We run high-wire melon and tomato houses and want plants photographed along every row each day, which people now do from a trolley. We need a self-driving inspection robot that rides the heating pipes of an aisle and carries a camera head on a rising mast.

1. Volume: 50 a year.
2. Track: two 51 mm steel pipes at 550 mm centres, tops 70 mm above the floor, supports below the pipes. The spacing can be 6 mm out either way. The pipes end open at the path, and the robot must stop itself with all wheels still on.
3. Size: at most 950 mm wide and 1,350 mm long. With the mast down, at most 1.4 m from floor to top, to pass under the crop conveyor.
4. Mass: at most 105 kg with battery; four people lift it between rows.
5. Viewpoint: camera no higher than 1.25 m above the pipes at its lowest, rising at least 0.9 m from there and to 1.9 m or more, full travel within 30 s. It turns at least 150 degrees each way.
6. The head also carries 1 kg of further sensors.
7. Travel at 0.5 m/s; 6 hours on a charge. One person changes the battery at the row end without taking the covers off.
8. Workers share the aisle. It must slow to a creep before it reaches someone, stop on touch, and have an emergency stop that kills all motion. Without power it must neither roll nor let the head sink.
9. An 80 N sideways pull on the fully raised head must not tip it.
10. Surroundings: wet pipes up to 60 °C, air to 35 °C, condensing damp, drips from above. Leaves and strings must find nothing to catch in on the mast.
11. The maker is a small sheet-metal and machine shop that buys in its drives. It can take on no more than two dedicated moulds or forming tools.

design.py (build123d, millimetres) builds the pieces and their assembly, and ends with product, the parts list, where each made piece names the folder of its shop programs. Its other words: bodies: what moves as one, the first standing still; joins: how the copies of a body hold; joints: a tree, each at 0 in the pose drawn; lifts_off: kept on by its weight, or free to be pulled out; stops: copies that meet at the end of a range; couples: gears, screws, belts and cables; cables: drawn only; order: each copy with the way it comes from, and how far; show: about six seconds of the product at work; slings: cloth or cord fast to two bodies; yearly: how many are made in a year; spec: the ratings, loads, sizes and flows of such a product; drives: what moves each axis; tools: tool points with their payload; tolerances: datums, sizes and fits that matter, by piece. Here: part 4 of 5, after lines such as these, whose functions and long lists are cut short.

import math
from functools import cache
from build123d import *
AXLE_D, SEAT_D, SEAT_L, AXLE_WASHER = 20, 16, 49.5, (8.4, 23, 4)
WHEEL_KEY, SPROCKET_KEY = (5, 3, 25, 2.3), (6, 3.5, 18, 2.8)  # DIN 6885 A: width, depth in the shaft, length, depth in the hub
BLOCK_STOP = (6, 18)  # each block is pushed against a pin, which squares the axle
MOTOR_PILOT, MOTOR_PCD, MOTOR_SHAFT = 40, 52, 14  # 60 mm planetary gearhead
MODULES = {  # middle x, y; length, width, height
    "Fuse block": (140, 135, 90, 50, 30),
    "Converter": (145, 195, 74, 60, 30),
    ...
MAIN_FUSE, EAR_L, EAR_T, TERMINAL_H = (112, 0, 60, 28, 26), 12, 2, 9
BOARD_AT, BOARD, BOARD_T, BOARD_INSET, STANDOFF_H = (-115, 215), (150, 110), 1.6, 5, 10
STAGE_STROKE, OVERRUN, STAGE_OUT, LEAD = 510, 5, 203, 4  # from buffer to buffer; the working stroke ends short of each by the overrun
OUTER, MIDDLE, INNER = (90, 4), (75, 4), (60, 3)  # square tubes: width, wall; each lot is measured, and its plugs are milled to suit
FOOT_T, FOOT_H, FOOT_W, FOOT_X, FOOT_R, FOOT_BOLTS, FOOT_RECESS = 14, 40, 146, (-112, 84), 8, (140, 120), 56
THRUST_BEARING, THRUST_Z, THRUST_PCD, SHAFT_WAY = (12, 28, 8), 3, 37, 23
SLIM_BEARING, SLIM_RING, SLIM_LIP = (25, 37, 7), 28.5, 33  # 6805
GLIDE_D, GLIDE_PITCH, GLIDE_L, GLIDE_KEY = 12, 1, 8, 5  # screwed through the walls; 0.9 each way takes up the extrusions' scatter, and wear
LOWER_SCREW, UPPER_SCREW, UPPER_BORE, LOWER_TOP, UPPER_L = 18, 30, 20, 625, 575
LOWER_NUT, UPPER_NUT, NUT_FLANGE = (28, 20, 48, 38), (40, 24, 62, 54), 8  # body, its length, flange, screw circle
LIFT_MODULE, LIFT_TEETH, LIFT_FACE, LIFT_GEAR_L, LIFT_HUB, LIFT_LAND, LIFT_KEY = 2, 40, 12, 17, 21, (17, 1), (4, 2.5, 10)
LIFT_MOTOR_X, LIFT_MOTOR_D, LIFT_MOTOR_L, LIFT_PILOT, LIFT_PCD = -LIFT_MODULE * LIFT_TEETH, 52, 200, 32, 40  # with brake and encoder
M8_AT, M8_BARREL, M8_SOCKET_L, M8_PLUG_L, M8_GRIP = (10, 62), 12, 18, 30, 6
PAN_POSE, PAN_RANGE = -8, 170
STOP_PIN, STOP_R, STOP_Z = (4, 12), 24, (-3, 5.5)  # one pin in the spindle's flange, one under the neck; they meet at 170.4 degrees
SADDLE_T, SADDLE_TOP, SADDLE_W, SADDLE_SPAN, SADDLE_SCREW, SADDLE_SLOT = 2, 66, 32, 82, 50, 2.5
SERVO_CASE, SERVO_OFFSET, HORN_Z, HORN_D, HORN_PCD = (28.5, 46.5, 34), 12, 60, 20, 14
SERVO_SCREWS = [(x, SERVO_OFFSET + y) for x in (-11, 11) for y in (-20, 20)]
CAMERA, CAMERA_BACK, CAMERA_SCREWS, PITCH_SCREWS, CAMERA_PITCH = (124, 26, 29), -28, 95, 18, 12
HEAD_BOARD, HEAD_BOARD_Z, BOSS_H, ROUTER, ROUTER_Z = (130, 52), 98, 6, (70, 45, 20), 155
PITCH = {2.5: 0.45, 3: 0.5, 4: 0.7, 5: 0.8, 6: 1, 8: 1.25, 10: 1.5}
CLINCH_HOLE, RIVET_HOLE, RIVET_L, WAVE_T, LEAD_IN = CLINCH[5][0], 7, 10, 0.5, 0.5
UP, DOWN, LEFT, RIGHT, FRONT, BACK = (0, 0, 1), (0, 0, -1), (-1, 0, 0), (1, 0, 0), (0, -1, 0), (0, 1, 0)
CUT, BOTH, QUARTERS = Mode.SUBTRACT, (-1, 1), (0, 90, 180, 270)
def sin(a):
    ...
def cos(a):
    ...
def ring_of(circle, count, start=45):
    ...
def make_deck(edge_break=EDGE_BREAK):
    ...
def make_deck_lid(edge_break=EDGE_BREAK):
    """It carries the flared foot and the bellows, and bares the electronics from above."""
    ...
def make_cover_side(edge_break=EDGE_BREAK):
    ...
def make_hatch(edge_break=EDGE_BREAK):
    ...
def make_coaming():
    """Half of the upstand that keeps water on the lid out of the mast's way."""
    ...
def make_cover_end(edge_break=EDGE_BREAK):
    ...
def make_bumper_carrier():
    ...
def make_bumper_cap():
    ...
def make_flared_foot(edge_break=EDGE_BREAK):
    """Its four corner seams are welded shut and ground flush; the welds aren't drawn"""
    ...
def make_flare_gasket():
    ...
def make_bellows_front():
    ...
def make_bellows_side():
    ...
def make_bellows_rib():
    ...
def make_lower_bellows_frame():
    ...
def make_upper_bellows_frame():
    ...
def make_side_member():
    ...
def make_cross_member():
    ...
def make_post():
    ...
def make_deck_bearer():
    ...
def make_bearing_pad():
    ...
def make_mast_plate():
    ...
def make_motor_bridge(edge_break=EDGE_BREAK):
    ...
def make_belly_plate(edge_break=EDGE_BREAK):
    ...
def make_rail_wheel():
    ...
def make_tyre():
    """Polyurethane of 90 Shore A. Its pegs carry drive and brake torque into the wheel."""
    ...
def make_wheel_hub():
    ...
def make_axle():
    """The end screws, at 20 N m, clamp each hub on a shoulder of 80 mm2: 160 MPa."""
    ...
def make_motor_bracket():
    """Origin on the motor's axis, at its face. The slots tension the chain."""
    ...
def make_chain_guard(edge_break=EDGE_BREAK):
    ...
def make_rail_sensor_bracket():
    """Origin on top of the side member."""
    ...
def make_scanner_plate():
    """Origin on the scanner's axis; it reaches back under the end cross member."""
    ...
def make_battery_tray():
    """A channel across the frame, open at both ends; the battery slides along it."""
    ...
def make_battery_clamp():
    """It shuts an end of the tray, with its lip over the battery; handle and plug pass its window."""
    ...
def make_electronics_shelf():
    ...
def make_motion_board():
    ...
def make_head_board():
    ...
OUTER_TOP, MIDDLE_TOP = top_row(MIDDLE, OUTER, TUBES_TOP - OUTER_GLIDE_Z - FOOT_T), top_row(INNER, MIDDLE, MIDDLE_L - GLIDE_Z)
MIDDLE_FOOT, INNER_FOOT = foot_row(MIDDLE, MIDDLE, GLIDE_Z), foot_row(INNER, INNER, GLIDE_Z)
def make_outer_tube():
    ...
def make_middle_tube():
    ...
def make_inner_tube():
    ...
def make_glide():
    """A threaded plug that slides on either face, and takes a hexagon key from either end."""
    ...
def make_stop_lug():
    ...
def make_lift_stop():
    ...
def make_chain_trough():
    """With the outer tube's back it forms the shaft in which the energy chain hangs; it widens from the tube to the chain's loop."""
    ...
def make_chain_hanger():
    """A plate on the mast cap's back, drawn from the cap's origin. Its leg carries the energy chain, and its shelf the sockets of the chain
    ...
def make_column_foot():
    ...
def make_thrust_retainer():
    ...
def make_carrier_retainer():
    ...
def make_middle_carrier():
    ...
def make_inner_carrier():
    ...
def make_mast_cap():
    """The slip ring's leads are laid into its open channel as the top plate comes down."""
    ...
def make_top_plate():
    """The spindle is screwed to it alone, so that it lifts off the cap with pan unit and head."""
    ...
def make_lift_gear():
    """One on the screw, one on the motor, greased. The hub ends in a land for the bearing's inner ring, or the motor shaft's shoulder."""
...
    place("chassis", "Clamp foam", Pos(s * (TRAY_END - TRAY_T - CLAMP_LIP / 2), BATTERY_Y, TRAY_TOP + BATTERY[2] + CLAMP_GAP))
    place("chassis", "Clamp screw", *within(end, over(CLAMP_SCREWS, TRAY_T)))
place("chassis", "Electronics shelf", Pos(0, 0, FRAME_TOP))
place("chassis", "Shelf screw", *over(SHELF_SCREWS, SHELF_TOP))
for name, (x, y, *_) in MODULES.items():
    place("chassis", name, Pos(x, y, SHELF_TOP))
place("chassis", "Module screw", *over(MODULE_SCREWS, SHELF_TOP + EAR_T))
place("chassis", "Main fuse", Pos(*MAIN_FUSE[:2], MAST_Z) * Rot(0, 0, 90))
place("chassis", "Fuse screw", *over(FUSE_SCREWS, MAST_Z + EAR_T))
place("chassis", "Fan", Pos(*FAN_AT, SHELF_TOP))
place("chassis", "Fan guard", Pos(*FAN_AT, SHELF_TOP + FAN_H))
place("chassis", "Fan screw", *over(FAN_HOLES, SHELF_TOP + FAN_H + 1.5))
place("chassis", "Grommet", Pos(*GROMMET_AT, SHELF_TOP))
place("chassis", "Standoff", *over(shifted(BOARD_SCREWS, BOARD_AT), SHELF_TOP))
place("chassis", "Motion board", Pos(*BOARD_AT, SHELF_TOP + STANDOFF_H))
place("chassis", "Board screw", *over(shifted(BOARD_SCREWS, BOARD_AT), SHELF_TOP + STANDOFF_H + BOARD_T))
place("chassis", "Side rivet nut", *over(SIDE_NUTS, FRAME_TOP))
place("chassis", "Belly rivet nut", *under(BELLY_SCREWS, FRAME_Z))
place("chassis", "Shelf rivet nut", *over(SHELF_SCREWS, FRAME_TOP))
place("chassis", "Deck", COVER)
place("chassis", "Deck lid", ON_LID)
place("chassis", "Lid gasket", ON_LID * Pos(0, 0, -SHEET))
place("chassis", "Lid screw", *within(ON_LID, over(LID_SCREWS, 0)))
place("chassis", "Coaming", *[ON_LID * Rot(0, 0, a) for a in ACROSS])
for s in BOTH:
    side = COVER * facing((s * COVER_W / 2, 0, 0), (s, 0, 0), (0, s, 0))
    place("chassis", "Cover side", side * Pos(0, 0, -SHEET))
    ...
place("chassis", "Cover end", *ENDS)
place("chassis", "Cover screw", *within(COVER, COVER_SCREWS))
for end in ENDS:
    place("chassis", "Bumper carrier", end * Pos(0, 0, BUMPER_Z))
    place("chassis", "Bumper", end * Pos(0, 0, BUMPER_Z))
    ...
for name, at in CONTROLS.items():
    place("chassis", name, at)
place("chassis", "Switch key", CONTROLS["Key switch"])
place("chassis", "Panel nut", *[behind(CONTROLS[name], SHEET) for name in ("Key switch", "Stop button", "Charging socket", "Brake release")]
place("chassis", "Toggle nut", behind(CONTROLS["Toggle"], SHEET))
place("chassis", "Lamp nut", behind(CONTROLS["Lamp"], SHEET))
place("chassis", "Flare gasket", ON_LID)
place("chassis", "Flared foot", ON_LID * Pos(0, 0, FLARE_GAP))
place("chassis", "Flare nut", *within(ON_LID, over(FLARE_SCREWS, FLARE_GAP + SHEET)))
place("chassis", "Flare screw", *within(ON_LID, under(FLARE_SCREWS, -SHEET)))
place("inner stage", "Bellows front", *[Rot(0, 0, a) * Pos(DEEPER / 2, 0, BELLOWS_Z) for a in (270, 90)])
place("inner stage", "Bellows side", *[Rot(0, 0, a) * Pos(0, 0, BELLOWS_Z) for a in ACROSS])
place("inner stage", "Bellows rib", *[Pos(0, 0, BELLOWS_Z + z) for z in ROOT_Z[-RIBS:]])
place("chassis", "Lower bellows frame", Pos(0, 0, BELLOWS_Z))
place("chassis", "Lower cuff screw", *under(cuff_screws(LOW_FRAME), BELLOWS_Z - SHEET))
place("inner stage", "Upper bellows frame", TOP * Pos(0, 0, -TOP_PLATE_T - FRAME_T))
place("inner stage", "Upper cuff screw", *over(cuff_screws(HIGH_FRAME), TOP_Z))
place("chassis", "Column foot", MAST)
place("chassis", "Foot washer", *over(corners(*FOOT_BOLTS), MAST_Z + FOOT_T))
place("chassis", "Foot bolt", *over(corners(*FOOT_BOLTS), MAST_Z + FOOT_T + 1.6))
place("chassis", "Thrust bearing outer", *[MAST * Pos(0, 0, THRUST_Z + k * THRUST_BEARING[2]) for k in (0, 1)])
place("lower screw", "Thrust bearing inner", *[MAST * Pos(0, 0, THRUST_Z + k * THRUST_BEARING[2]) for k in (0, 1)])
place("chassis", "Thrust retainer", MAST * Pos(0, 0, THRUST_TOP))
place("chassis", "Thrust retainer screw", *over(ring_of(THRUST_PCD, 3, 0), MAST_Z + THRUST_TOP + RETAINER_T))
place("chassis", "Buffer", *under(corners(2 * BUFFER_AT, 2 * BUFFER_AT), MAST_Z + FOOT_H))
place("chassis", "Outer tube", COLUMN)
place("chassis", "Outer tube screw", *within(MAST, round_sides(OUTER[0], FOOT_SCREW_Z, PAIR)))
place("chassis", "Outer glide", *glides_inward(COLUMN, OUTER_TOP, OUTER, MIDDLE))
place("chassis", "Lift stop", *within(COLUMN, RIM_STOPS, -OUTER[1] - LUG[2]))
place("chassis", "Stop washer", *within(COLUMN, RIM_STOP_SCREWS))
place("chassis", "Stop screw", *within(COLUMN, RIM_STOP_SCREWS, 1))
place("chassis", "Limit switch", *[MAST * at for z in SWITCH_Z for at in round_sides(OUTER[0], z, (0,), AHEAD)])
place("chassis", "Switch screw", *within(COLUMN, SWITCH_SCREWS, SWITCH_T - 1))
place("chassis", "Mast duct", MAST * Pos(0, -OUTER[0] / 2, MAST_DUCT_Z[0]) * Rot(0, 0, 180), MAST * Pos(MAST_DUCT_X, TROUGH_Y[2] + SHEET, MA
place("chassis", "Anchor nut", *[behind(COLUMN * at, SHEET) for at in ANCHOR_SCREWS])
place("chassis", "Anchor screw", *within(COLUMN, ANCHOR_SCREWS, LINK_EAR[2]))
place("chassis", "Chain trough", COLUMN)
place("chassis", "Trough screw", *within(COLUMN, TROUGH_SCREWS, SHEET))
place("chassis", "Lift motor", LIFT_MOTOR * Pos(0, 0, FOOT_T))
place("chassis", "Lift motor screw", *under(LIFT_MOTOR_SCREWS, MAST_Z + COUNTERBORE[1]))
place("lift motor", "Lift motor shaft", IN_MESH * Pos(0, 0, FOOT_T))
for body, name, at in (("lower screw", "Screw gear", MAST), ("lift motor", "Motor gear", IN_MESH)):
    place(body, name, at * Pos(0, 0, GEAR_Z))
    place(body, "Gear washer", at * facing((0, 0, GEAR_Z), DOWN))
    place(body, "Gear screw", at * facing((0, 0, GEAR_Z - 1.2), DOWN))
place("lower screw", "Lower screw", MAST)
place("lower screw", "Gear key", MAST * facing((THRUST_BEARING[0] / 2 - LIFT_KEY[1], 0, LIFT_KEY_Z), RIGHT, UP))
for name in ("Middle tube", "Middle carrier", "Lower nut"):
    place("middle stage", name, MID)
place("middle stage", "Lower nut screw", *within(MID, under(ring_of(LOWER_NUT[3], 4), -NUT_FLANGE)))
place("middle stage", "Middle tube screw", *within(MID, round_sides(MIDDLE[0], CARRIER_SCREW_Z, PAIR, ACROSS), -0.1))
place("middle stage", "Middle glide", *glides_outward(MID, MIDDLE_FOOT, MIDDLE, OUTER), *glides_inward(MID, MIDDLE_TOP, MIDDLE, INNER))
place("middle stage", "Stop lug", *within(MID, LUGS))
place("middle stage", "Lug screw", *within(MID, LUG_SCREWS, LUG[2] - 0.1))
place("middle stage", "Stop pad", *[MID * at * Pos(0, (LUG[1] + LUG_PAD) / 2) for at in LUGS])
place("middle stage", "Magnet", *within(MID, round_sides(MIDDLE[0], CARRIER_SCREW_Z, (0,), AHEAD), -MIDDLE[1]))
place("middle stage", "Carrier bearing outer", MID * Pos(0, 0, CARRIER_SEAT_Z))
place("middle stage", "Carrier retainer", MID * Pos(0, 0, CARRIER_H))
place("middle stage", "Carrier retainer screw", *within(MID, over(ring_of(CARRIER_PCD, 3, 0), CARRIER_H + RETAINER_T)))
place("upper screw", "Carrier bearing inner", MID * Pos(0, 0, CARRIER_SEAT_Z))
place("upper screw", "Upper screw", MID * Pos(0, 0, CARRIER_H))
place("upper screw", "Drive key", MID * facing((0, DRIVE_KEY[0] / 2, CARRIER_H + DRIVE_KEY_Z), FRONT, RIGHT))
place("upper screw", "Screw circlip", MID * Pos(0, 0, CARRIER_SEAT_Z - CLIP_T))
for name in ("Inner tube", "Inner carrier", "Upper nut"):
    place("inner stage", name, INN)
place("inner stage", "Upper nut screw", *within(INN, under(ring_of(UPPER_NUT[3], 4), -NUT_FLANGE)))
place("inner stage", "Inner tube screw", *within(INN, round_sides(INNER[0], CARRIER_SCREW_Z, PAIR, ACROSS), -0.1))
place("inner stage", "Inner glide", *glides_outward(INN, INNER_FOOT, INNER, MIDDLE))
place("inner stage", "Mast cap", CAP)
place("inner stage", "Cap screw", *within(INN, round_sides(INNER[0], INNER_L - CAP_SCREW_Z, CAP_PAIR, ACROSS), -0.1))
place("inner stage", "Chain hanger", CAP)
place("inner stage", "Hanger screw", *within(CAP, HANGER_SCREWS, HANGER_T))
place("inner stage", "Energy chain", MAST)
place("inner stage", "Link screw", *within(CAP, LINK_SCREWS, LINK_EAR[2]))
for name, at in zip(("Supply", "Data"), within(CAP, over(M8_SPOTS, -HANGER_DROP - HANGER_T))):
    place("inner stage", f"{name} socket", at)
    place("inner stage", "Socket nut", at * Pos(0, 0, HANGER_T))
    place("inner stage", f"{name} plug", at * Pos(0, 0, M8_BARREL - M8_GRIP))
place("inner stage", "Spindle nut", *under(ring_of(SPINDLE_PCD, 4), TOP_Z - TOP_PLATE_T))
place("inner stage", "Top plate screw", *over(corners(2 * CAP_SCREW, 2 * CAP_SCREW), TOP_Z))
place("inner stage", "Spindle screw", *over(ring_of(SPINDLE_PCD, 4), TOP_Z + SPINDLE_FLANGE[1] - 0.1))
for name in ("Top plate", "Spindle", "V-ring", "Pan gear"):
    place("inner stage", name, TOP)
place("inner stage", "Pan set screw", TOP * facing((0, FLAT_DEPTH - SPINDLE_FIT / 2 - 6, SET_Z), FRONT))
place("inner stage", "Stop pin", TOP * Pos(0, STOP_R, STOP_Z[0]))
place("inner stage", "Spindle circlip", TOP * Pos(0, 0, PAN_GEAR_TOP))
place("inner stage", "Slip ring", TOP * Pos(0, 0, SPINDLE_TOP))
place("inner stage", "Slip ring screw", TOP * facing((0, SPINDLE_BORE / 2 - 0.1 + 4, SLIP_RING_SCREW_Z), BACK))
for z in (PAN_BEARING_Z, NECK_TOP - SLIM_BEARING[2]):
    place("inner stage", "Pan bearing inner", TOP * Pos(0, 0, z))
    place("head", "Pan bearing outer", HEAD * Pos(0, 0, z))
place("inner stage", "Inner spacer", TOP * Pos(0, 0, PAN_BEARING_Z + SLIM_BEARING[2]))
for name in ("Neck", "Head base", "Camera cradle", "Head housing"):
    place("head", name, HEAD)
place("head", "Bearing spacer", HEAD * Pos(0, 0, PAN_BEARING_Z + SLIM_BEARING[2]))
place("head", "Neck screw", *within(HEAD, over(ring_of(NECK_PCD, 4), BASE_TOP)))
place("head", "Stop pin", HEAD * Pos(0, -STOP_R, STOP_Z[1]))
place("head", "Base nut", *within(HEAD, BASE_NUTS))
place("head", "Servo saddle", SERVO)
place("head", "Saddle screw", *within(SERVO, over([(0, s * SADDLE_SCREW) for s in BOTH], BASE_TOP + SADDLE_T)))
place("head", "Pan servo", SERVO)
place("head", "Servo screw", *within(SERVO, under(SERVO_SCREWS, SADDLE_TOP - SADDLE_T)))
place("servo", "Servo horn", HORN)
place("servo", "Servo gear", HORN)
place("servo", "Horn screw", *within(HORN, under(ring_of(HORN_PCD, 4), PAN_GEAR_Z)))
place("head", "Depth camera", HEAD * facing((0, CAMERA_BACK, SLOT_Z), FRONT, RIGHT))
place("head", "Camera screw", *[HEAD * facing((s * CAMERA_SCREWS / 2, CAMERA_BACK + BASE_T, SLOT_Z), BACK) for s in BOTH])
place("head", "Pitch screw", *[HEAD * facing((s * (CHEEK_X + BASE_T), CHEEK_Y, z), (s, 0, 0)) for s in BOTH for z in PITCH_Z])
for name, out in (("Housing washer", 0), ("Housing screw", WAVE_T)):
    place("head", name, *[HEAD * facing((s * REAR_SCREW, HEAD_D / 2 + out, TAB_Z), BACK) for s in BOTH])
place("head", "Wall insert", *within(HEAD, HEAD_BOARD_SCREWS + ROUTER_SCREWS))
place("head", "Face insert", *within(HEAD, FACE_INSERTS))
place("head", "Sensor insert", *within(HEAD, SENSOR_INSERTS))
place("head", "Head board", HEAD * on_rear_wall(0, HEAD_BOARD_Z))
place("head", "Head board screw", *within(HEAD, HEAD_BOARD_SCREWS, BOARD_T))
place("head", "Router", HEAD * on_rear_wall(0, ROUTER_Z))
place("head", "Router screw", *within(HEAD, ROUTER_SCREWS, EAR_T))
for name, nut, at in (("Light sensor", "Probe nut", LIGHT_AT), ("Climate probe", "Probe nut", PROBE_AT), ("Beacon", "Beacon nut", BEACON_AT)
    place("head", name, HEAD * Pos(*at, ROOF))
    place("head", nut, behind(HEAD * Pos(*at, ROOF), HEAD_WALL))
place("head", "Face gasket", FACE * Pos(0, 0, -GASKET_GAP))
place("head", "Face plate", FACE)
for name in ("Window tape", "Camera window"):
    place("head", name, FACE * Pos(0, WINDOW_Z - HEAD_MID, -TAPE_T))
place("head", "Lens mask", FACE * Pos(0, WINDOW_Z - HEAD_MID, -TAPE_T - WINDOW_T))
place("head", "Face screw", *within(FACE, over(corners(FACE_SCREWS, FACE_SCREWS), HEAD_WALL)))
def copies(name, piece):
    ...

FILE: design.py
if __name__ == "__main__":
    assembly = Compound(children=[
        *copies("Rail", make_rail()),  # Rail
        *copies("Rail support", make_rail_support()),  # Rail support
        *copies("Deck", make_deck()),  # Deck
        *copies("Cover side", make_cover_side()),  # Cover side
        *copies("Cover end", make_cover_end()),  # Cover end
        *copies("Cover screw", make_button_screw(6, 8)),  # Cover screw
        *copies("Deck lid", make_deck_lid()),  # Deck lid
        *copies("Lid gasket", make_lid_gasket()),  # Lid gasket
        *copies("Lid screw", make_button_screw(6, 10)),  # Lid screw

        *copies("Coaming", make_coaming()),  # Coaming
        *copies("Side nut", make_clinch_nut()),  # Side nut
        *copies("Hatch", make_hatch()),  # Hatch
        *copies("Hatch screw", make_button_screw(5, 8)),  # Hatch screw
        *copies("Handle", make_handle()),  # Handle
        *copies("Handle screw", make_button_screw(5, 10)),  # Handle screw
        *copies("Bumper carrier", make_bumper_carrier()),  # Bumper carrier
        *copies("Bumper", make_bumper()),  # Bumper
        *copies("Lead bush", make_lead_bush()),  # Lead bush
        *copies("Bumper cap", make_bumper_cap()),  # Bumper cap
        *copies("Bumper screw", make_button_screw(5, 8)),  # Bumper screw
        *copies("Sonar", make_sonar()),  # Sonar
        *copies("Sonar nut", make_nut(18, 24, 4)),  # Sonar nut
        *copies("Key switch", make_key_switch()),  # Key switch
        *copies("Switch key", make_switch_key()),  # Switch key
        *copies("Toggle", make_toggle()),  # Toggle
        *copies("Toggle nut", make_nut(12, 15, 3)),  # Toggle nut
        *copies("Lamp", make_lamp()),  # Lamp
        *copies("Lamp nut", make_nut(8, 11, 3)),  # Lamp nut
        *copies("Display", make_display()),  # Display
        *copies("Stop button", make_stop_button()),  # Stop button
        *copies("Charging socket", make_charging_socket()),  # Charging socket
        *copies("Brake release", make_brake_release()),  # Brake release
        *copies("Panel nut", make_nut(22, 27, 4)),  # Panel nut
        *copies("Flared foot", make_flared_foot()),  # Flared foot
        *copies("Flare gasket", make_flare_gasket()),  # Flare gasket
        *copies("Flare nut", make_clinch_nut()),  # Flare nut
        *copies("Flare screw", make_button_screw(5, 8)),  # Flare screw
        *copies("Bellows front", make_bellows_front()),  # Bellows front
        *copies("Bellows side", make_bellows_side()),  # Bellows side
        *copies("Bellows rib", make_bellows_rib()),  # Bellows rib
        *copies("Lower bellows frame", make_lower_bellows_frame()),  # Lower bellows frame
        *copies("Upper bellows frame", make_upper_bellows_frame()),  # Upper bellows frame
        *copies("Lower cuff screw", make_button_screw(4, 6)),  # Lower cuff screw
        *copies("Upper cuff screw", make_button_screw(4, 10)),  # Upper cuff screw
        *copies("Side member", make_side_member()),  # Side member
        *copies("Cross member", make_cross_member()),  # Cross member
        *copies("Post", make_post()),  # Post
        *copies("Deck bearer", make_deck_bearer()),  # Deck bearer
        *copies("Bearing pad", make_bearing_pad()),  # Bearing pad
        *copies("Block stop", make_spring_pin(*BLOCK_STOP)),  # Block stop
        *copies("Mast plate", make_mast_plate()),  # Mast plate
        *copies("Motor bridge", make_motor_bridge()),  # Motor bridge
        *copies("Tube plug", make_tube_plug()),  # Tube plug
        *copies("Side rivet nut", make_rivet_nut()),  # Side rivet nut
        *copies("Belly rivet nut", make_rivet_nut()),  # Belly rivet nut
        *copies("Shelf rivet nut", make_rivet_nut()),  # Shelf rivet nut
        *copies("Belly plate", make_belly_plate()),  # Belly plate
        *copies("Belly screw", make_button_screw(5, 12)),  # Belly screw
        *copies("Axle", make_axle()),  # Axle
        *copies("Rail wheel", make_rail_wheel()),  # Rail wheel
        *copies("Tyre", make_tyre()),  # Tyre
        *copies("Wheel hub", make_wheel_hub()),  # Wheel hub
        *copies("Wheel washer", make_ring(6.4, 12, 0, WAVE_T)),  # Wheel washer
        *copies("Wheel screw", make_cap_screw(6, 25)),  # Wheel screw
        *copies("Wheel key", make_key(WHEEL_KEY[0], WHEEL_KEY[2])),  # Wheel key
        *copies("Sprocket key", make_key(SPROCKET_KEY[0], SPROCKET_KEY[2])),  # Sprocket key
        *copies("Axle washer", make_ring(*AXLE_WASHER[:2], 0, AXLE_WASHER[2])),  # Axle washer
        *copies("Axle screw", make_cap_screw(8, 16)),  # Axle screw
        *copies("Pillow block", make_pillow_block()),  # Pillow block
        *copies("Pillow block ring", make_pillow_block_ring()),  # Pillow block ring
        *copies("Ring set screw", make_set_screw(6, 6)),  # Ring set screw
        *copies("Block washer", make_ring(10.5, 20, 0, 2)),  # Block washer
        *copies("Block bolt", make_cap_screw(10, 30)),  # Block bolt
        *copies("Travel motor", make_travel_motor()),  # Travel motor
        *copies("Travel motor shaft", make_travel_motor_shaft()),  # Travel motor shaft
        *copies("Motor bracket", make_motor_bracket()),  # Motor bracket
        *copies("Travel motor screw", make_cap_screw(5, 12)),  # Travel motor screw
        *copies("Bracket washer", make_ring(8.4, 16, 0, 1.6)),  # Bracket washer
        *copies("Bracket bolt", make_cap_screw(8, 16)),  # Bracket bolt
        *copies("Axle sprocket", make_axle_sprocket()),  # Axle sprocket
        *copies("Motor sprocket", make_motor_sprocket()),  # Motor sprocket
        *copies("Sprocket set screw", make_set_screw(5, 10)),  # Sprocket set screw
        *copies("Chain", make_chain()),  # Chain
        *copies("Chain guard", make_chain_guard()),  # Chain guard
        *copies("Guard screw", make_button_screw(5, 8)),  # Guard screw
        *copies("Rail sensor bracket", make_rail_sensor_bracket()),  # Rail sensor bracket
        *copies("Sensor bracket screw", make_button_screw(5, 12)),  # Sensor bracket screw
        *copies("Rail sensor", make_rail_sensor()),  # Rail sensor
        *copies("Rail sensor nut", make_nut(18, 24, 4)),  # Rail sensor nut
        *copies("Scanner plate", make_scanner_plate()),  # Scanner plate
        *copies("Scanner", make_scanner()),  # Scanner
        *copies("Scanner screw", make_button_screw(4, 8)),  # Scanner screw
        *copies("Battery tray", make_battery_tray()),  # Battery tray
        *copies("Tray nut", make_clinch_nut()),  # Tray nut
        *copies("Battery", make_battery()),  # Battery
        *copies("Battery plug", make_battery_plug()),  # Battery plug
        *copies("Clamp foam", make_clamp_foam()),  # Clamp foam
        *copies("Battery clamp", make_battery_clamp()),  # Battery clamp
        *copies("Clamp screw", make_button_screw(5, 8)),  # Clamp screw
        *copies("Electronics shelf", make_electronics_shelf()),  # Electronics shelf
        *copies("Shelf screw", make_button_screw(5, 16)),  # Shelf screw
        *copies("Travel driver", make_module(*MODULES["Travel driver"][2:], fins=True)),  # Travel driver
        *copies("Contactor", make_module(*MODULES["Contactor"][2:])),  # Contactor
        *copies("Safety relay", make_module(*MODULES["Safety relay"][2:])),  # Safety relay
        *copies("Converter", make_module(*MODULES["Converter"][2:], fins=True)),  # Converter
        *copies("Fuse block", make_module(*MODULES["Fuse block"][2:])),  # Fuse block
        *copies("Computer", make_module(*MODULES["Computer"][2:], fins=True)),  # Computer
        *copies("Module screw", make_button_screw(4, 8)),  # Module screw
        *copies("Main fuse", make_module(*MAIN_FUSE[2:])),  # Main fuse
        *copies("Fuse screw", make_button_screw(4, 8)),  # Fuse screw
        *copies("Fan", make_fan()),  # Fan
        *copies("Fan guard", make_fan_guard()),  # Fan guard
        *copies("Fan screw", make_cap_screw(4, 35)),  # Fan screw
        *copies("Grommet", make_grommet()),  # Grommet
        *copies("Standoff", make_standoff()),  # Standoff
        *copies("Motion board", make_motion_board()),  # Motion board
        *copies("Board screw", make_button_screw(3, 6)),  # Board screw
        *copies("Cable duct", make_cable_duct()),  # Cable duct
        *copies("Column foot", make_column_foot()),  # Column foot
        *copies("Foot washer", make_ring(8.4, 16, 0, 1.6)),  # Foot washer
        *copies("Foot bolt", make_cap_screw(8, 25)),  # Foot bolt
        *copies("Thrust bearing outer", make_bearing_ring(THRUST_BEARING, True)),  # Thrust bearing outer
        *copies("Thrust bearing inner", make_bearing_ring(THRUST_BEARING, False)),  # Thrust bearing inner
        *copies("Thrust retainer", make_thrust_retainer()),  # Thrust retainer
        *copies("Thrust retainer screw", make_button_screw(3, 8)),  # Thrust retainer screw
        *copies("Buffer", make_buffer()),  # Buffer
        *copies("Outer tube", make_outer_tube()),  # Outer tube
        *copies("Middle tube", make_middle_tube()),  # Middle tube
        *copies("Inner tube", make_inner_tube()),  # Inner tube
        *copies("Outer tube screw", make_button_screw(5, 12)),  # Outer tube screw
        *copies("Middle tube screw", make_sunk_screw(4, 12)),  # Middle tube screw
        *copies("Inner tube screw", make_sunk_screw(4, 12)),  # Inner tube screw
        *copies("Cap screw", make_sunk_screw(4, 12)),  # Cap screw
        *copies("Outer glide", make_glide()),  # Outer glide
        *copies("Middle glide", make_glide()),  # Middle glide
        *copies("Inner glide", make_glide()),  # Inner glide
        *copies("Lift stop", make_lift_stop()),  # Lift stop
        *copies("Stop washer", make_ring(5.3, 10, 0, 1)),  # Stop washer
        *copies("Stop screw", make_button_screw(5, 8)),  # Stop screw
        *copies("Stop lug", make_stop_lug()),  # Stop lug
        *copies("Lug screw", make_sunk_screw(4, 8)),  # Lug screw
        *copies("Stop pad", make_stop_pad()),  # Stop pad
        *copies("Limit switch", make_limit_switch()),  # Limit switch
        *copies("Switch screw", make_button_screw(3, 8)),  # Switch screw
        *copies("Magnet", make_pin(6, 3)),  # Magnet
        *copies("Mast duct", make_mast_duct()),  # Mast duct
        *copies("Energy chain", make_energy_chain()),  # Energy chain
        *copies("Anchor nut", make_clinch_nut(3)),  # Anchor nut
        *copies("Anchor screw", make_button_screw(3, 6)),  # Anchor screw
        *copies("Link screw", make_button_screw(3, 6)),  # Link screw
        *copies("Chain hanger", make_chain_hanger()),  # Chain hanger
        *copies("Hanger screw", make_button_screw(4, 10)),  # Hanger screw
        *copies("Chain trough", make_chain_trough()),  # Chain trough
        *copies("Trough screw", make_button_screw(3, 5)),  # Trough screw
        *copies("Lift motor", make_lift_motor()),  # Lift motor
        *copies("Lift motor shaft", make_lift_motor_shaft()),  # Lift motor shaft
        *copies("Lift motor screw", make_cap_screw(5, 16)),  # Lift motor screw
        *copies("Screw gear", make_lift_gear()),  # Screw gear
        *copies("Motor gear", make_lift_gear()),  # Motor gear
        *copies("Gear washer", make_ring(5.3, 15, 0, 1.2)),  # Gear washer
        *copies("Gear screw", make_cap_screw(5, 12)),  # Gear screw
        *copies("Gear key", make_key(LIFT_KEY[0], LIFT_KEY[2])),  # Gear key
        *copies("Lower screw", make_lower_screw()),  # Lower screw
        *copies("Lower nut", make_lower_nut()),  # Lower nut
        *copies("Lower nut screw", make_cap_screw(4, 16)),  # Lower nut screw
        *copies("Middle carrier", make_middle_carrier()),  # Middle carrier
        *copies("Carrier bearing outer", make_bearing_ring(SLIM_BEARING, True)),  # Carrier bearing outer
        *copies("Carrier bearing inner", make_bearing_ring(SLIM_BEARING, False)),  # Carrier bearing inner
        *copies("Carrier retainer", make_carrier_retainer()),  # Carrier retainer
        *copies("Carrier retainer screw", make_button_screw(3, 8)),  # Carrier retainer screw
        *copies("Upper screw", make_upper_screw()),  # Upper screw
        *copies("Drive key", make_drive_key()),  # Drive key
        *copies("Upper nut", make_upper_nut()),  # Upper nut
        *copies("Upper nut screw", make_cap_screw(4, 16)),  # Upper nut screw
        *copies("Screw circlip", make_circlip()),  # Screw circlip
        *copies("Spindle circlip", make_circlip()),  # Spindle circlip
        *copies("Inner carrier", make_inner_carrier()),  # Inner carrier
        *copies("Mast cap", make_mast_cap()),  # Mast cap
        *copies("Supply socket", make_mast_socket()),  # Supply socket
        *copies("Data socket", make_mast_socket()),  # Data socket
        *copies("Socket nut", make_nut(8, 11, 3)),  # Socket nut
        *copies("Supply plug", make_mast_plug()),  # Supply plug
        *copies("Data plug", make_mast_plug()),  # Data plug
        *copies("Top plate", make_top_plate()),  # Top plate
        *copies("Top plate screw", make_button_screw(5, 12)),  # Top plate screw
        *copies("Spindle", make_spindle()),  # Spindle
        *copies("Spindle nut", make_clinch_nut(4)),  # Spindle nut
        *copies("Spindle screw", make_sunk_screw(4, 12)),  # Spindle screw
        *copies("V-ring", make_v_ring()),  # V-ring
        *copies("Slip ring", make_slip_ring()),  # Slip ring
        *copies("Slip ring screw", make_set_screw(3, 4)),  # Slip ring screw
        *copies("Pan bearing outer", make_bearing_ring(SLIM_BEARING, True)),  # Pan bearing outer
        *copies("Pan bearing inner", make_bearing_ring(SLIM_BEARING, False)),  # Pan bearing inner
        *copies("Bearing spacer", make_bearing_spacer()),  # Bearing spacer
        *copies("Inner spacer", make_inner_spacer()),  # Inner spacer
        *copies("Neck", make_neck()),  # Neck
        *copies("Neck screw", make_button_screw(4, 10)),  # Neck screw
        *copies("Pan gear", make_pan_gear()),  # Pan gear
        *copies("Pan set screw", make_set_screw(5, 6)),  # Pan set screw
        *copies("Stop pin", make_spring_pin(*STOP_PIN)),  # Stop pin
        *copies("Head base", make_head_base()),  # Head base
        *copies("Base nut", make_clinch_nut()),  # Base nut
        *copies("Servo saddle", make_servo_saddle()),  # Servo saddle
        *copies("Saddle screw", make_button_screw(3, 5)),  # Saddle screw
        *copies("Pan servo", make_pan_servo()),  # Pan servo
        *copies("Servo screw", make_cap_screw(2.5, 8)),  # Servo screw
        *copies("Servo horn", make_servo_horn()),  # Servo horn
        *copies("Servo gear", make_servo_gear()),  # Servo gear
        *copies("Horn screw", make_cap_screw(2.5, 20)),  # Horn screw
        *copies("Camera cradle", make_camera_cradle()),  # Camera cradle
        *copies("Pitch screw", make_button_screw(3, 6)),  # Pitch screw
        *copies("Depth camera", make_depth_camera()),  # Depth camera
        *copies("Camera screw", make_button_screw(4, 8)),  # Camera screw
        *copies("Head housing", make_head_housing()),  # Head housing
        *copies("Housing washer", make_ring(5.3, 10, 0, WAVE_T)),  # Housing washer
        *copies("Housing screw", make_button_screw(5, 10)),  # Housing screw
        *copies("Wall insert", make_ring(3, 4, -4, 0)),  # Wall insert
        *copies("Face insert", make_ring(5, 6, -8, 0)),  # Face insert
        *copies("Sensor insert", make_ring(5, 6, -8, 0)),  # Sensor insert
        *copies("Head board", make_head_board()),  # Head board
        *copies("Head board screw", make_button_screw(3, 6)),  # Head board screw
        *copies("Router", make_module(*ROUTER, screw=3)),  # Router
        *copies("Router screw", make_button_screw(3, 6)),  # Router screw
        *copies("Light sensor", make_light_sensor()),  # Light sensor
        *copies("Climate probe", make_climate_probe()),  # Climate probe
        *copies("Probe nut", make_nut(8, 11, 3)),  # Probe nut
        *copies("Beacon", make_beacon()),  # Beacon
        *copies("Beacon nut", make_nut(12, 15, 3)),  # Beacon nut
        *copies("Face gasket", make_face_gasket()),  # Face gasket
        *copies("Face plate", make_face_plate()),  # Face plate
        *copies("Window tape", make_window_tape()),  # Window tape
        *copies("Camera window", make_camera_window()),  # Camera window
        *copies("Lens mask", make_lens_mask()),  # Lens mask
        *copies("Face screw", make_button_screw(5, 10)),  # Face screw
    ])


def made(folder, material, finish, **more):
    return {"folder": folder, "material": material, "finish": finish, **more}


def bought(name, finish, grams, **more):
    return {"bought": name, "finish": finish, "grams": grams, **more}


def thread(male, d, start, end, pitch=None):
    return {"male": male, "d": d, "pitch": pitch or PITCH[d], "from": list(start), "to": list(end)}


def sockets(places, d, depth):
    return [thread(False, d, at.position, (at * Pos(0, 0, -depth)).position) for at in places]


def glide_threads(tube, places):
    return [thread(False, GLIDE_D, at.position, (at * Pos(0, 0, -tube[1])).position, GLIDE_PITCH) for at in places]


def lead_thread(male, d, start, end):
    return [thread(male, d, (0, 0, start), (0, 0, end), LEAD)]


GLIDE = made("glide", "acetal (POM)", "white plastic", threads=[thread(True, GLIDE_D, (0, 0, 0), (0, 0, GLIDE_L), GLIDE_PITCH)])
LIFT_GEAR = made("lift_gear", "steel C45", "blackened steel")
M8_MALE, M8_FEMALE = [thread(True, 8, (0, 0, 0), (0, 0, M8_BARREL), 1)], [thread(False, 8, (0, 0, 0), (0, 0, M8_GRIP), 1)]
RIVET_NUT = "blind rivet nut M5, knurled, small countersunk head"
KEY_SWITCH = "keyed isolator switch 22 mm, 32 V 30 A"
PILLOW_BLOCK = "pillow block ball bearing UCP204, sealed"
TRAVEL_MOTOR = "brushless gear motor 24 V 200 W 3000 rpm, planetary gearbox 30:1, spring-applied brake with varistor and hand release, 1000-line encoder"
LIFT_GEARMOTOR = "DC gear motor 24 V 60 W 3000 rpm, planetary gearbox 10:1, spring-applied brake 0.2 N m with varistor, Hall encoder, suppressed"
PAN_SERVO = "bus servo 12 V, 1.2 N m rated and 3.9 at stall, gearbox 353:1, 12-bit absolute encoder, RS-485"
PIECES = {
    "Rail": bought("heating pipe 51 x 2.25", "grey paint", 7030, material="mild steel S235"),
    "Rail support": bought("pipe rail support, gauge 550", "zinc steel", 900, material="galvanised steel DX51D"),
    "Deck": made("deck", "steel DC01", "#14508f paint"),
    "Cover side": made("cover_side", "steel DC01", "#14508f paint"),
    "Cover end": made("cover_end", "steel DC01", "#14508f paint"),
    "Cover screw": {"bought": "ISO7380 M6x8", "finish": "stainless steel"},
    "Deck lid": made("deck_lid", "steel DC01", "#14508f paint"),
    "Lid gasket": bought("self-adhesive EPDM rubber strip 22 x 1", "black rubber", 60, material="rubber EPDM"),
    "Lid screw": {"bought": "ISO7380 M6x10", "finish": "stainless steel"},
    "Coaming": made("coaming", "steel DC01", "#14508f paint"),
    "Side nut": {"bought": "CLINCH M5"},
    "Hatch": made("hatch", "steel DC01", "#14508f paint"),
    "Hatch screw": {"bought": "ISO7380 M5x8", "finish": "stainless steel"},
    "Handle": bought("recessed carrying handle 138 x 56, 600 N", "black plastic", 55, material="PA6-GF30"),
    "Handle screw": {"bought": "ISO7380 M5x10", "finish": "stainless steel"},
    "Bumper carrier": made("bumper_carrier", "aluminium 5052-H32", "aluminium"),
    "Bumper": bought("safety edge 50 x 35, 8.2 kOhm, switching within 6, overtravel 16, cut to length", "black rubber", 750, material="rubber EPDM"),
    "Lead bush": bought("rubber grommet for a 4 mm cable", "black rubber", 1, material="rubber"),
    "Bumper cap": made("bumper_cap", "PA12", "black plastic"),
    "Bumper screw": {"bought": "ISO7380 M5x8"},
    "Sonar": bought("ultrasonic sensor M18, wide beam, switching at 400, 24 V 25 mA", "black plastic", 30, threads=[thread(True, 18, (0, 0, 0), (0, 0, -39), 1)]),
    "Sonar nut": bought("panel nut M18x1", "nickel", 8, threads=[thread(False, 18, (0, 0, 0), (0, 0, 4), 1)]),
    "Key switch": bought(KEY_SWITCH, "chrome", 55, threads=[thread(True, 22, (0, 0, 0), (0, 0, -36), 1)]),
    "Switch key": bought(KEY_SWITCH, "black plastic", 8),
    "Toggle": bought("toggle switch with spring return, 24 V 3 A, M12", "chrome", 18, threads=[thread(True, 12, (0, 0, 0), (0, 0, -24), 1)]),
    "Toggle nut": bought("panel nut M12x1", "nickel", 2, threads=[thread(False, 12, (0, 0, 0), (0, 0, 3), 1)]),
    "Lamp": bought("indicator lamp with diode, 24 V 10 mA, M8", "chrome", 5, threads=[thread(True, 8, (0, 0, 0), (0, 0, -16), 1)]),
    "Lamp nut": bought("panel nut M8x1", "nickel", 1, threads=[thread(False, 8, (0, 0, 0), (0, 0, 3), 1)]),
    "Display": bought("battery gauge display 24 V 10 mA, snap-in bezel", "#9db0da plastic", 60),
    "Stop button": bought("emergency stop button 22 mm, 2 NC, 24 V 6 A", "red plastic", 60, threads=[thread(True, 22, (0, 0, 0), (0, 0, -36), 1)]),
    "Charging socket": bought("charging socket 29.2 V 10 A, touch-proof, with pilot contact and cap, M22", "black plastic", 35, threads=[thread(True, 22, (0, 0, 0), (0, 0, -24), 1)]),
    "Brake release": bought("pull knob with spring return and Bowden cable, M22", "black plastic", 120, threads=[thread(True, 22, (0, 0, 0), (0, 0, -34), 1)]),
    "Panel nut": bought("panel nut M22x1", "nickel", 9, threads=[thread(False, 22, (0, 0, 0), (0, 0, 4), 1)]),
    "Flared foot": made("flared_foot", "steel DC01", "black paint"),
    "Flare gasket": made("flare_gasket", "rubber EPDM", "black rubber"),
    "Flare nut": {"bought": "CLINCH M5"},
    "Flare screw": {"bought": "ISO7380 M5x8"},
    "Bellows front": made("bellows_front", "fabric", "black"),
    "Bellows side": made("bellows_side", "fabric", "black"),
    "Bellows rib": made("bellows_rib", "stainless steel 304", "stainless steel"),
    "Lower bellows frame": made("lower_bellows_frame", "aluminium 5052-H32", "aluminium"),
    "Upper bellows frame": made("upper_bellows_frame", "aluminium 5052-H32", "aluminium"),
    "Lower cuff screw": {"bought": "ISO7380 M4x6"},
    "Upper cuff screw": {"bought": "ISO7380 M4x10", "finish": "stainless steel"},
    "Side member": made("side_member", "mild steel S235", "dark grey paint"),
    "Cross member": made("cross_member", "mild steel S235", "dark grey paint"),
    "Post": made("post", "mild steel S235", "dark grey paint"),
    "Deck bearer": made("deck_bearer", "mild steel S235", "dark grey paint"),
    "Bearing pad": made("bearing_pad", "mild steel S235", "dark grey paint"),
    "Block stop": bought("spring pin ISO 8752 6x18", "stainless steel", 2.5, material="spring steel"),
    "Mast plate": made("mast_plate", "mild steel S235", "dark grey paint"),
    "Motor bridge": made("motor_bridge", "mild steel S235", "dark grey paint"),
    "Tube plug": bought("ribbed end plug for square tube 30 x 30 x 2", "black plastic", 4, material="HDPE"),
    "Side rivet nut": bought(RIVET_NUT, "zinc steel", 1.5, threads=[thread(False, 5, (0, 0, -3.5), (0, 0, -RIVET_L))]),
    "Belly rivet nut": bought(RIVET_NUT, "zinc steel", 1.5, threads=[thread(False, 5, (0, 0, -3.5), (0, 0, -RIVET_L))]),
    "Shelf rivet nut": bought(RIVET_NUT, "zinc steel", 1.5, threads=[thread(False, 5, (0, 0, -3.5), (0, 0, -RIVET_L))]),
    "Belly plate": made("belly_plate", "steel DC01", "zinc steel"),
    "Belly screw": {"bought": "ISO7380 M5x12"},
    "Axle": made("axle", "steel C45", "zinc steel"),
    "Rail wheel": made("rail_wheel", "acetal (POM)", "black plastic"),
    "Tyre": made("tyre", "TPU", "black rubber"),
    "Wheel hub": made("wheel_hub", "free-cutting steel 11SMnPb30", "zinc steel"),
    "Wheel washer": {"bought": "DIN137 M6"},
    "Wheel screw": {"bought": "ISO4762 M6x25"},
    "Wheel key": bought("parallel key DIN 6885 A 5x5x25", "steel", 5),
    "Sprocket key": bought("parallel key DIN 6885 A 6x6x18", "steel", 5),
    "Axle washer": bought("hardened washer DIN 6340 M8", "zinc steel", 11),
    "Axle screw": {"bought": "ISO4762 M8x16"},
    "Pillow block": bought(PILLOW_BLOCK, "#2d5a4a paint", 560, material="cast iron"),
    "Pillow block ring": bought(PILLOW_BLOCK, "steel", 90, threads=sockets(RING_SCREWS, 6, 6)),
    "Ring set screw": {"bought": "ISO4026 M6x6"},
    "Block washer": {"bought": "ISO7089 M10"},
    "Block bolt": {"bought": "ISO4762 M10x30"},
    "Travel motor": bought(TRAVEL_MOTOR, "black paint", 2900, threads=sockets(over(ring_of(MOTOR_PCD, 4), 0), 5, 10)),
    "Travel motor shaft": bought(TRAVEL_MOTOR, "steel", 150),
    "Motor bracket": made("motor_bracket", "mild steel S235", "zinc steel"),
    "Travel motor screw": {"bought": "ISO4762 M5x12"},
    "Bracket washer": {"bought": "ISO7089 M8"},
    "Bracket bolt": {"bought": "ISO4762 M8x16"},
    "Axle sprocket": bought("sprocket 06B-1, 20 teeth, bore 20 with keyway", "blackened steel", 250, threads=sockets([Rot(0, 0, 180) * SPROCKET_SCREW], 5, 12)),
    "Motor sprocket": bought("sprocket 06B-1, 20 teeth, bore 14 with keyway", "blackened steel", 280, threads=sockets([Rot(0, 0, 180) * SPROCKET_SCREW], 5, 15)),
    "Sprocket set screw": {"bought": "ISO4026 M5x10"},
    "Chain": bought("roller chain ISO 606 06B-1, 48 links, plated", "nickel", 190),
    "Chain guard": made("chain_guard", "steel DC01", "zinc steel"),
    "Guard screw": {"bought": "ISO7380 M5x8"},
    "Rail sensor bracket": made("rail_sensor_bracket", "steel DC01", "zinc steel"),
    "Sensor bracket screw": {"bought": "ISO7380 M5x12"},
    "Rail sensor": bought("inductive proximity sensor M18, all-metal face, range 12, 24 V 10 mA, NPN", "black", 55, threads=[thread(True, 18, (0, 0, 8), (0, 0, FEELER_L - 8), 1)]),
    "Rail sensor nut": bought("panel nut M18x1", "nickel", 8, threads=[thread(False, 18, (0, 0, 0), (0, 0, 4), 1)]),
    "Scanner plate": made("scanner_plate", "mild steel S235", "dark grey paint"),
    "Scanner": bought("laser scanner 270 degrees, range 5 m, taught fields with switching outputs, IP65, 24 V 3 W", "black plastic", 130),
    "Scanner screw": {"bought": "ISO7380 M4x8"},
    "Battery tray": made("battery_tray", "steel DC01", "dark grey paint"),
    "Tray nut": {"bought": "CLINCH M5"},
    "Battery": bought("lithium iron phosphate battery 25.6 V 40 Ah with BMS protection and thermistor, handle and SB50 socket", "dark grey plastic", 9500),
    "Battery plug": bought("two-pole battery plug SB50, 50 A", "grey plastic", 45),
    "Clamp foam": bought("self-adhesive EPDM foam strip 18 x 6", "black rubber", 2, material="foam"),
    "Battery clamp": made("battery_clamp", "steel DC01", "zinc steel"),
    "Clamp screw": {"bought": "ISO7380 M5x8"},
    "Electronics shelf": made("electronics_shelf", "aluminium 5052-H32", "aluminium"),
    "Shelf screw": {"bought": "ISO7380 M5x16"},
    "Travel driver": bought("brushless servo driver 24 V 15 A, 30 A peak, CANopen, own logic supply, safe speed and direction inputs", "black paint", 380),
    "Contactor": bought("two-pole DC contactor 40 A, 24 V coil with suppressor, mirror contact", "grey plastic", 220),
    "Safety relay": bought("configurable two-channel safety relay 24 V, 16 inputs, monitored reset", "yellow plastic", 320),
    "Converter": bought("DC-DC converter 24 V to 12 V 5 A", "aluminium", 280),
    "Fuse block": bought("six-way blade fuse block with minus bar, 32 V 60 A", "black plastic", 140),
    "Computer": bought("passively cooled computer 12 V 25 W with CAN and Ethernet", "dark grey paint", 850),
    "Module screw": {"bought": "ISO7380 M4x8"},
    "Main fuse": bought("two-way fuse holder with minus stud, 30 A and 15 A 58 V fuses", "red plastic", 80),
    "Fuse screw": {"bought": "ISO7380 M4x8"},
    "Fan": bought("fan 80 x 25, 12 V 1.5 W", "black plastic", 80),
    "Fan guard": bought("finger guard 80 x 80", "zinc steel", 20),
    "Fan screw": {"bought": "ISO4762 M4x35"},
    "Grommet": bought("rubber grommet for a 32 hole", "black rubber", 4, material="rubber"),
    "Standoff": bought("hexagon standoff M3x10, male and female", "brass", 2, threads=[thread(True, 3, (0, 0, 0), (0, 0, -5)), thread(False, 3, (0, 0, STANDOFF_H), (0, 0, STANDOFF_H - 7))]),
    "Motion board": made("motion_board", "FR4", "green"),
    "Board screw": {"bought": "ISO7380 M3x6"},
    "Cable duct": bought("self-adhesive slotted cable duct 25 x 30", "grey plastic", 75, material="PVC"),
    "Column foot": made("column_foot", "aluminium 6061-T6", "aluminium"),
    "Foot washer": {"bought": "ISO7089 M8"},
    "Foot bolt": {"bought": "ISO4762 M8x25"},
    "Thrust bearing outer": {"bought": "BEARING 6001"},
    "Thrust bearing inner": {"bought": "BEARING 6001"},
    "Thrust retainer": made("thrust_retainer", "steel DC01", "zinc steel"),
    "Thrust retainer screw": {"bought": "ISO7380 M3x8"},
    "Buffer": {"bought": "FOOT 10x3"},
    "Outer tube": made("outer_tube", "aluminium 6063-T6", "aluminium", threads=glide_threads(OUTER, OUTER_TOP)),
    "Middle tube": made("middle_tube", "aluminium 6063-T6", "aluminium", threads=glide_threads(MIDDLE, MIDDLE_FOOT + MIDDLE_TOP)),
    "Inner tube": made("inner_tube", "aluminium 6063-T6", "aluminium", threads=glide_threads(INNER, INNER_FOOT)),
    "Outer tube screw": {"bought": "ISO7380 M5x12"},
    "Middle tube screw": {"bought": "ISO10642 M4x12"},
    "Inner tube screw": {"bought": "ISO10642 M4x12"},
    "Cap screw": {"bought": "ISO10642 M4x12"},
    "Outer glide": GLIDE,
    "Middle glide": GLIDE,
    "Inner glide": GLIDE,
    "Lift stop": made("lift_stop", "mild steel S235", "zinc steel"),
    "Stop washer": {"bought": "ISO7089 M5"},
    "Stop screw": {"bought": "ISO7380 M5x8"},
    "Stop lug": made("stop_lug", "mild steel S235", "zinc steel"),
    "Lug screw": {"bought": "ISO10642 M4x8"},
    "Stop pad": bought("self-adhesive polyurethane buffer strip 6 x 3, 90 Shore A", "black rubber", 0.6, material="TPU"),
    "Limit switch": bought("Hall-effect magnetic proximity sensor, face-sensing, 3 mT, 24 V 10 mA, NPN", "black plastic", 6),
    "Switch screw": {"bought": "ISO7380 M3x8"},
    "Magnet": {"bought": "MAGNET 6x3"},
    "Mast duct": bought("self-adhesive cable trunking 16 x 8", "grey plastic", 27, material="PVC"),
    "Energy chain": bought("snap-open energy chain 10 x 15, bend radius 48, with end brackets and tie combs", "black plastic", 110, material="PA6"),
    "Anchor nut": {"bought": "CLINCH M3"},
    "Anchor screw": {"bought": "ISO7380 M3x6"},
    "Link screw": {"bought": "ISO7380 M3x6"},
    "Chain hanger": made("chain_hanger", "steel DC01", "zinc steel"),
    "Hanger screw": {"bought": "ISO7380 M4x10"},
    "Chain trough": made("chain_trough", "aluminium 5052-H32", "aluminium"),
    "Trough screw": {"bought": "ISO7380 M3x5"},
    "Lift motor": bought(LIFT_GEARMOTOR, "steel", 1650, threads=sockets(under(ring_of(LIFT_PCD, 4), 0), 5, 10)),
    "Lift motor shaft": bought(LIFT_GEARMOTOR, "steel", 80, threads=sockets(under([(0, 0)], LIFT_SHAFT_END - FOOT_T), 5, 14)),
    "Lift motor screw": {"bought": "ISO4762 M5x16"},
    "Screw gear": LIFT_GEAR,
    "Motor gear": LIFT_GEAR,
    "Gear washer": bought("large washer ISO 7093 M5", "zinc steel", 1.5),
    "Gear screw": {"bought": "ISO4762 M5x12"},
    "Gear key": bought("parallel key DIN 6885 A 4x4x10", "steel", 1.5),
    "Lower screw": bought(
        "rolled trapezoidal lead screw Tr18x4 7e, journal and keyways machined to order", "steel", 920, material="steel C45",
        threads=[*lead_thread(True, LOWER_SCREW, LOWER_THREAD_Z, LOWER_TOP), *sockets(under([(0, 0)], LIFT_SHAFT_END), 5, LOWER_HOLE["tap_depth"])],
    ),
    "Lower nut": bought("flange nut Tr18x4", "bronze", 180, material="phosphor bronze", threads=lead_thread(False, LOWER_SCREW, -NUT_FLANGE, LOWER_NUT[1])),
    "Lower nut screw": {"bought": "ISO4762 M4x16"},
    "Middle carrier": made("middle_carrier", "aluminium 6061-T6", "aluminium"),
    "Carrier bearing outer": {"bought": "BEARING 6805"},
    "Carrier bearing inner": {"bought": "BEARING 6805"},
    "Carrier retainer": made("carrier_retainer", "steel DC01", "zinc steel"),
    "Carrier retainer screw": {"bought": "ISO7380 M3x8"},
    "Upper screw": made("upper_screw", "steel C45", "steel"),
    "Drive key": made("drive_key", "phosphor bronze", "bronze"),
    "Upper nut": made("upper_nut", "phosphor bronze", "bronze"),
    "Upper nut screw": {"bought": "ISO4762 M4x16"},
    "Screw circlip": bought("circlip DIN 471 25x1.2", "blackened steel", 2, material="spring steel", flexible=True),
    "Spindle circlip": bought("circlip DIN 471 25x1.2", "blackened steel", 2, material="spring steel", flexible=True),
    "Inner carrier": made("inner_carrier", "aluminium 6061-T6", "aluminium"),
    "Mast cap": made("mast_cap", "aluminium 6061-T6", "aluminium"),
    "Supply socket": bought("panel socket M8, five poles of 3 A, B-coded, on 4.8 mm cable for energy chains", "black plastic", 10, threads=M8_MALE),
    "Data socket": bought("panel socket M8, four poles, D-coded, on 4.8 mm Ethernet cable for energy chains", "black plastic", 10, threads=M8_MALE),
    "Socket nut": bought("panel nut M8x1", "nickel", 1, threads=[thread(False, 8, (0, 0, 0), (0, 0, 3), 1)]),
    "Supply plug": bought("cable plug M8, five poles of 3 A, B-coded", "black plastic", 8, threads=M8_FEMALE),
    "Data plug": bought("cable plug M8, four poles, D-coded", "black plastic", 8, threads=M8_FEMALE),
    "Top plate": made("top_plate", "aluminium 5052-H32", "#c8451c paint"),
    "Top plate screw": {"bought": "ISO7380 M5x12", "finish": "stainless steel"},
    "Spindle": made("spindle", "aluminium 6061-T6", "black"),
    "Spindle nut": {"bought": "CLINCH M4"},
    "Spindle screw": {"bought": "ISO10642 M4x12"},
    "V-ring": bought("V-ring seal VA 28", "black rubber", 2, material="rubber NBR"),
    "Slip ring": bought("capsule slip ring 16, twelve ways of 2 A, for Ethernet", "black plastic", 20),
    "Slip ring screw": {"bought": "ISO4026 M3x4"},
    "Pan bearing outer": {"bought": "BEARING 6805"},
    "Pan bearing inner": {"bought": "BEARING 6805"},
    "Bearing spacer": made("bearing_spacer", "aluminium 6061-T6", "aluminium"),
    "Inner spacer": made("inner_spacer", "aluminium 6061-T6", "aluminium"),
    "Neck": made("neck", "aluminium 6061-T6", "black"),
    "Neck screw": {"bought": "ISO7380 M4x10"},
    "Pan gear": made("pan_gear", "aluminium 6061-T6", "aluminium"),
    "Pan set screw": {"bought": "ISO4026 M5x6"},
    "Stop pin": bought("spring pin ISO 8752 4x12", "stainless steel", 0.7, material="spring steel"),
    "Head base": made("head_base", "aluminium 5052-H32", "aluminium"),
    "Base nut": {"bought": "CLINCH M5"},
    "Servo saddle": made("servo_saddle", "aluminium 5052-H32", "aluminium"),
    "Saddle screw": {"bought": "ISO7380 M3x5"},
    "Pan servo": bought(PAN_SERVO, "black plastic", 90, threads=sockets(under(SERVO_SCREWS, SADDLE_TOP), 2.5, 8)),
    "Servo screw": {"bought": "ISO4762 M2.5x8"},
    "Servo horn": bought(PAN_SERVO, "aluminium", 7, threads=sockets(under(ring_of(HORN_PCD, 4), HORN_Z), 2.5, 5.5)),
    "Servo gear": made("servo_gear", "brass C360", "brass"),
    "Horn screw": {"bought": "ISO4762 M2.5x20"},
    "Camera cradle": made("camera_cradle", "aluminium 5052-H32", "aluminium"),
    "Pitch screw": {"bought": "ISO7380 M3x6"},
    "Depth camera": bought("stereo depth camera 124 x 29 x 26, Ethernet, 12 V 5 W", "#10203c plastic", 130, threads=sockets(under([(s * CAMERA_SCREWS / 2, 0) for s in BOTH], 0), 4, 7)),
    "Camera screw": {"bought": "ISO7380 M4x8"},
    "Head housing": made("head_housing", "PA12", "#c8451c paint"),
    "Housing washer": {"bought": "DIN137 M5"},
    "Housing screw": {"bought": "ISO7380 M5x10", "finish": "stainless steel"},
    "Wall insert": {"bought": "INSERT M3x4"},
    "Face insert": {"bought": "INSERT M5x8"},
    "Sensor insert": {"bought": "INSERT M5x8"},
    "Head board": made("head_board", "FR4", "green"),
    "Head board screw": {"bought": "ISO7380 M3x6"},
    "Router": bought("wireless router, two Ethernet ports, 12 V 3 W", "white plastic", 55),
    "Router screw": {"bought": "ISO7380 M3x6"},
    "Light sensor": bought("light sensor 12 V 10 mA, RS-485, M8", "black plastic", 15, threads=[thread(True, 8, (0, 0, 0), (0, 0, -10), 1)]),
    "Climate probe": bought("temperature and humidity probe 12 V 10 mA, RS-485, M8", "black plastic", 8, threads=[thread(True, 8, (0, 0, 0), (0, 0, -10), 1)]),
    "Probe nut": bought("panel nut M8x1", "nickel", 1, threads=[thread(False, 8, (0, 0, 0), (0, 0, 3), 1)]),
    "Beacon": bought("signal beacon 12 V 0.5 W, M12", "#c9b2ae plastic", 30, threads=[thread(True, 12, (0, 0, 0), (0, 0, -12), 1)]),
    "Beacon nut": bought("panel nut M12x1", "nickel", 2, threads=[thread(False, 12, (0, 0, 0), (0, 0, 3), 1)]),
    "Face gasket": bought("self-adhesive EPDM foam strip 3 x 1.5", "black rubber", 0.3, material="foam"),
    "Face plate": made("face_plate", "aluminium 5052-H32", "#c8451c paint"),
    "Window tape": bought("double-sided acrylic foam tape 6 x 0.6", "black rubber", 1, material="foam"),
    "Camera window": made("camera_window", "acrylic", "clear"),
    "Lens mask": made("lens_mask", "foam", "black rubber"),
    "Face screw": {"bought": "ISO7380 M5x10", "finish": "stainless steel"},
}

def every(*names, only=None):
    return [f"{name}-{k + 1}" for name in names for k in range(len(PLACES[name])) if only is None or k + 1 in only]


def spot(copy):
    name, _, k = copy.rpartition("-")
    return PLACES[name][int(k) - 1][1]


def outward(copy):
    return [round(v, 5) + 0 for v in spot(copy).z_axis.direction]


def put(items, way=None, travel=40):
    items = items if isinstance(items, list) else [items] if items[0] == "@" or items[-1].isdigit() else every(items)
    return {"put": items, "from": list(way), "travel": travel} if way else {"put": items}


def fit(*names, only=None, travel=35):
    """Screws, nuts and fittings, each along its own axis."""
    steps = []
    for name in names:
        ways = {}
        for copy in every(name, only=only):
            ways.setdefault(tuple(outward(copy)), []).append(copy)
        steps += [put(group, way, travel) for way, group in ways.items()]
    return steps


def group(name, *steps):
    return {"group": name, "steps": [s for step in steps for s in (step if isinstance(step, list) else [step])]}


def lead_in(copy, *moves):
    return {"put": [copy], "path": [list(move) for move in moves]}


def wheel_steps(k):
    return group(f"wheel {k}", put(f"Rail wheel-{k}"), {"put": [f"Tyre-{k}"], "in_place": "poured"}, fit("Wheel hub", only=[k], travel=80), fit("Wheel washer", "Wheel screw", only=range(4 * k - 3, 4 * k + 1), travel=60))


def axle_steps(k):
    pair = (2 * k - 1, 2 * k)
    sprocket = [*fit("Sprocket key"), put("Axle sprocket", RIGHT, 170), *fit("Sprocket set screw", only=[1])] if k == 2 else []
    blocks = [put(every("Pillow block", "Pillow block ring", only=[n]), way, 100) for n, way in zip(pair, (LEFT, RIGHT))]
    wheels = [put(f"@wheel {n}", way, 70) for n, way in zip(pair, (LEFT, RIGHT))]
    return group(f"axle {k}", put(f"Axle-{k}"), sprocket, blocks, fit("Ring set screw", only=range(4 * k - 3, 4 * k + 1), travel=8), fit("Wheel key", only=pair), wheels, fit("Axle washer", "Axle screw", only=pair, travel=50))


# Screws that go into metal get medium thread lock; the glides get a weak one for plastics, so that they can be set again.
# The cover stays on for service. Its leads are plugged in through the hatches; the right one bares battery and fuses, the left one the motion board.
# The battery's plug is pulled before any work. With the upper cuff unscrewed the bellows sink down, and bare the glides, the grease holes and the mast's two plugs.
# With these pulled and the top plate's four screws out, plate, pan unit and head lift off as one; lid and bellows, or the whole cover, then pass over the column.
HEAD_FRONT, HEAD_BACK = [[s * -sin(PAN_POSE), s * cos(PAN_POSE), 0] for s in BOTH]
ORDER = [
    put("Rail support"),
    put("Rail", UP),
    group("battery tray", put("Battery tray"), fit("Tray nut", travel=10)),
    group(
        "frame", put("Side member-1"), put("Cross member", RIGHT), put("Side member-2", RIGHT), put("Bearing pad", DOWN), put("Motor bridge", DOWN), put("Scanner plate", DOWN),
        put("Mast plate", UP), put("@battery tray", UP), put("Post", UP), put("Deck bearer", UP), fit("Tube plug", "Block stop", "Side rivet nut", "Belly rivet nut", "Shelf rivet nut"),
    ),
    *[wheel_steps(k) for k in (1, 2, 3, 4)],
    axle_steps(1),
    axle_steps(2),
    group("drive", put("Motor bracket"), put(every("Travel motor", "Travel motor shaft"), LEFT, 110), fit("Travel motor screw", "Motor sprocket"), fit("Sprocket set screw", only=[2])),
    group("upper screw", put("Upper screw"), lead_in("Drive key-1", (-6, 0, 0), (0, 0, -60))),
    group("column foot", put("Column foot"), *[put(every("Thrust bearing outer", "Thrust bearing inner", only=[k]), UP, 45) for k in (1, 2)], fit("Thrust retainer", "Thrust retainer screw"), put("Buffer", UP)),
    group("chain", put("Chain trough"), fit("Anchor nut"), put("Mast duct-2", BACK), put("Energy chain", UP, 360), fit("Anchor screw")),
    group("hanger", put("Chain hanger"), put(every("Supply socket", "Data socket"), DOWN, 20), fit("Socket nut", travel=15)),
    group(
        "column", put("Inner carrier"), put("Upper nut", DOWN), fit("Upper nut screw"), {**put("@upper screw", DOWN, 380), "lead": LEAD, "at": [0, 0, 0]},
        put("Carrier retainer", DOWN), put(every("Carrier bearing outer", "Carrier bearing inner"), DOWN), put("Screw circlip", DOWN), put("Middle carrier", DOWN, 50), fit("Carrier retainer screw"),
        put("Lower nut", DOWN), fit("Lower nut screw"), put("Lower screw", DOWN, 420),
        put("Inner tube", UP, 380), fit("Inner tube screw", "Inner glide"), put("Middle tube", UP, 1000), fit("Middle tube screw", "Magnet", "Middle glide", "Stop lug", "Lug screw", "Stop pad"),
        put("@column foot", DOWN, 70), fit("Gear key"), put("Screw gear", DOWN), fit("Gear washer", "Gear screw", only=[1]),
        put("Outer tube", UP, 1220), fit("Outer tube screw", "Outer glide"), put("Lift stop", UP), fit("Stop washer", "Stop screw", "Limit switch", "Switch screw", "Mast cap", "Cap screw"),
        put("Mast duct-1", FRONT), put("@hanger", BACK), fit("Hanger screw"), put("@chain", BACK, 60), fit("Trough screw", "Link screw"),
        put(every("Lift motor", "Lift motor shaft"), UP), fit("Lift motor screw"), put("Motor gear", DOWN), fit("Gear washer", "Gear screw", only=[2]),
    ),
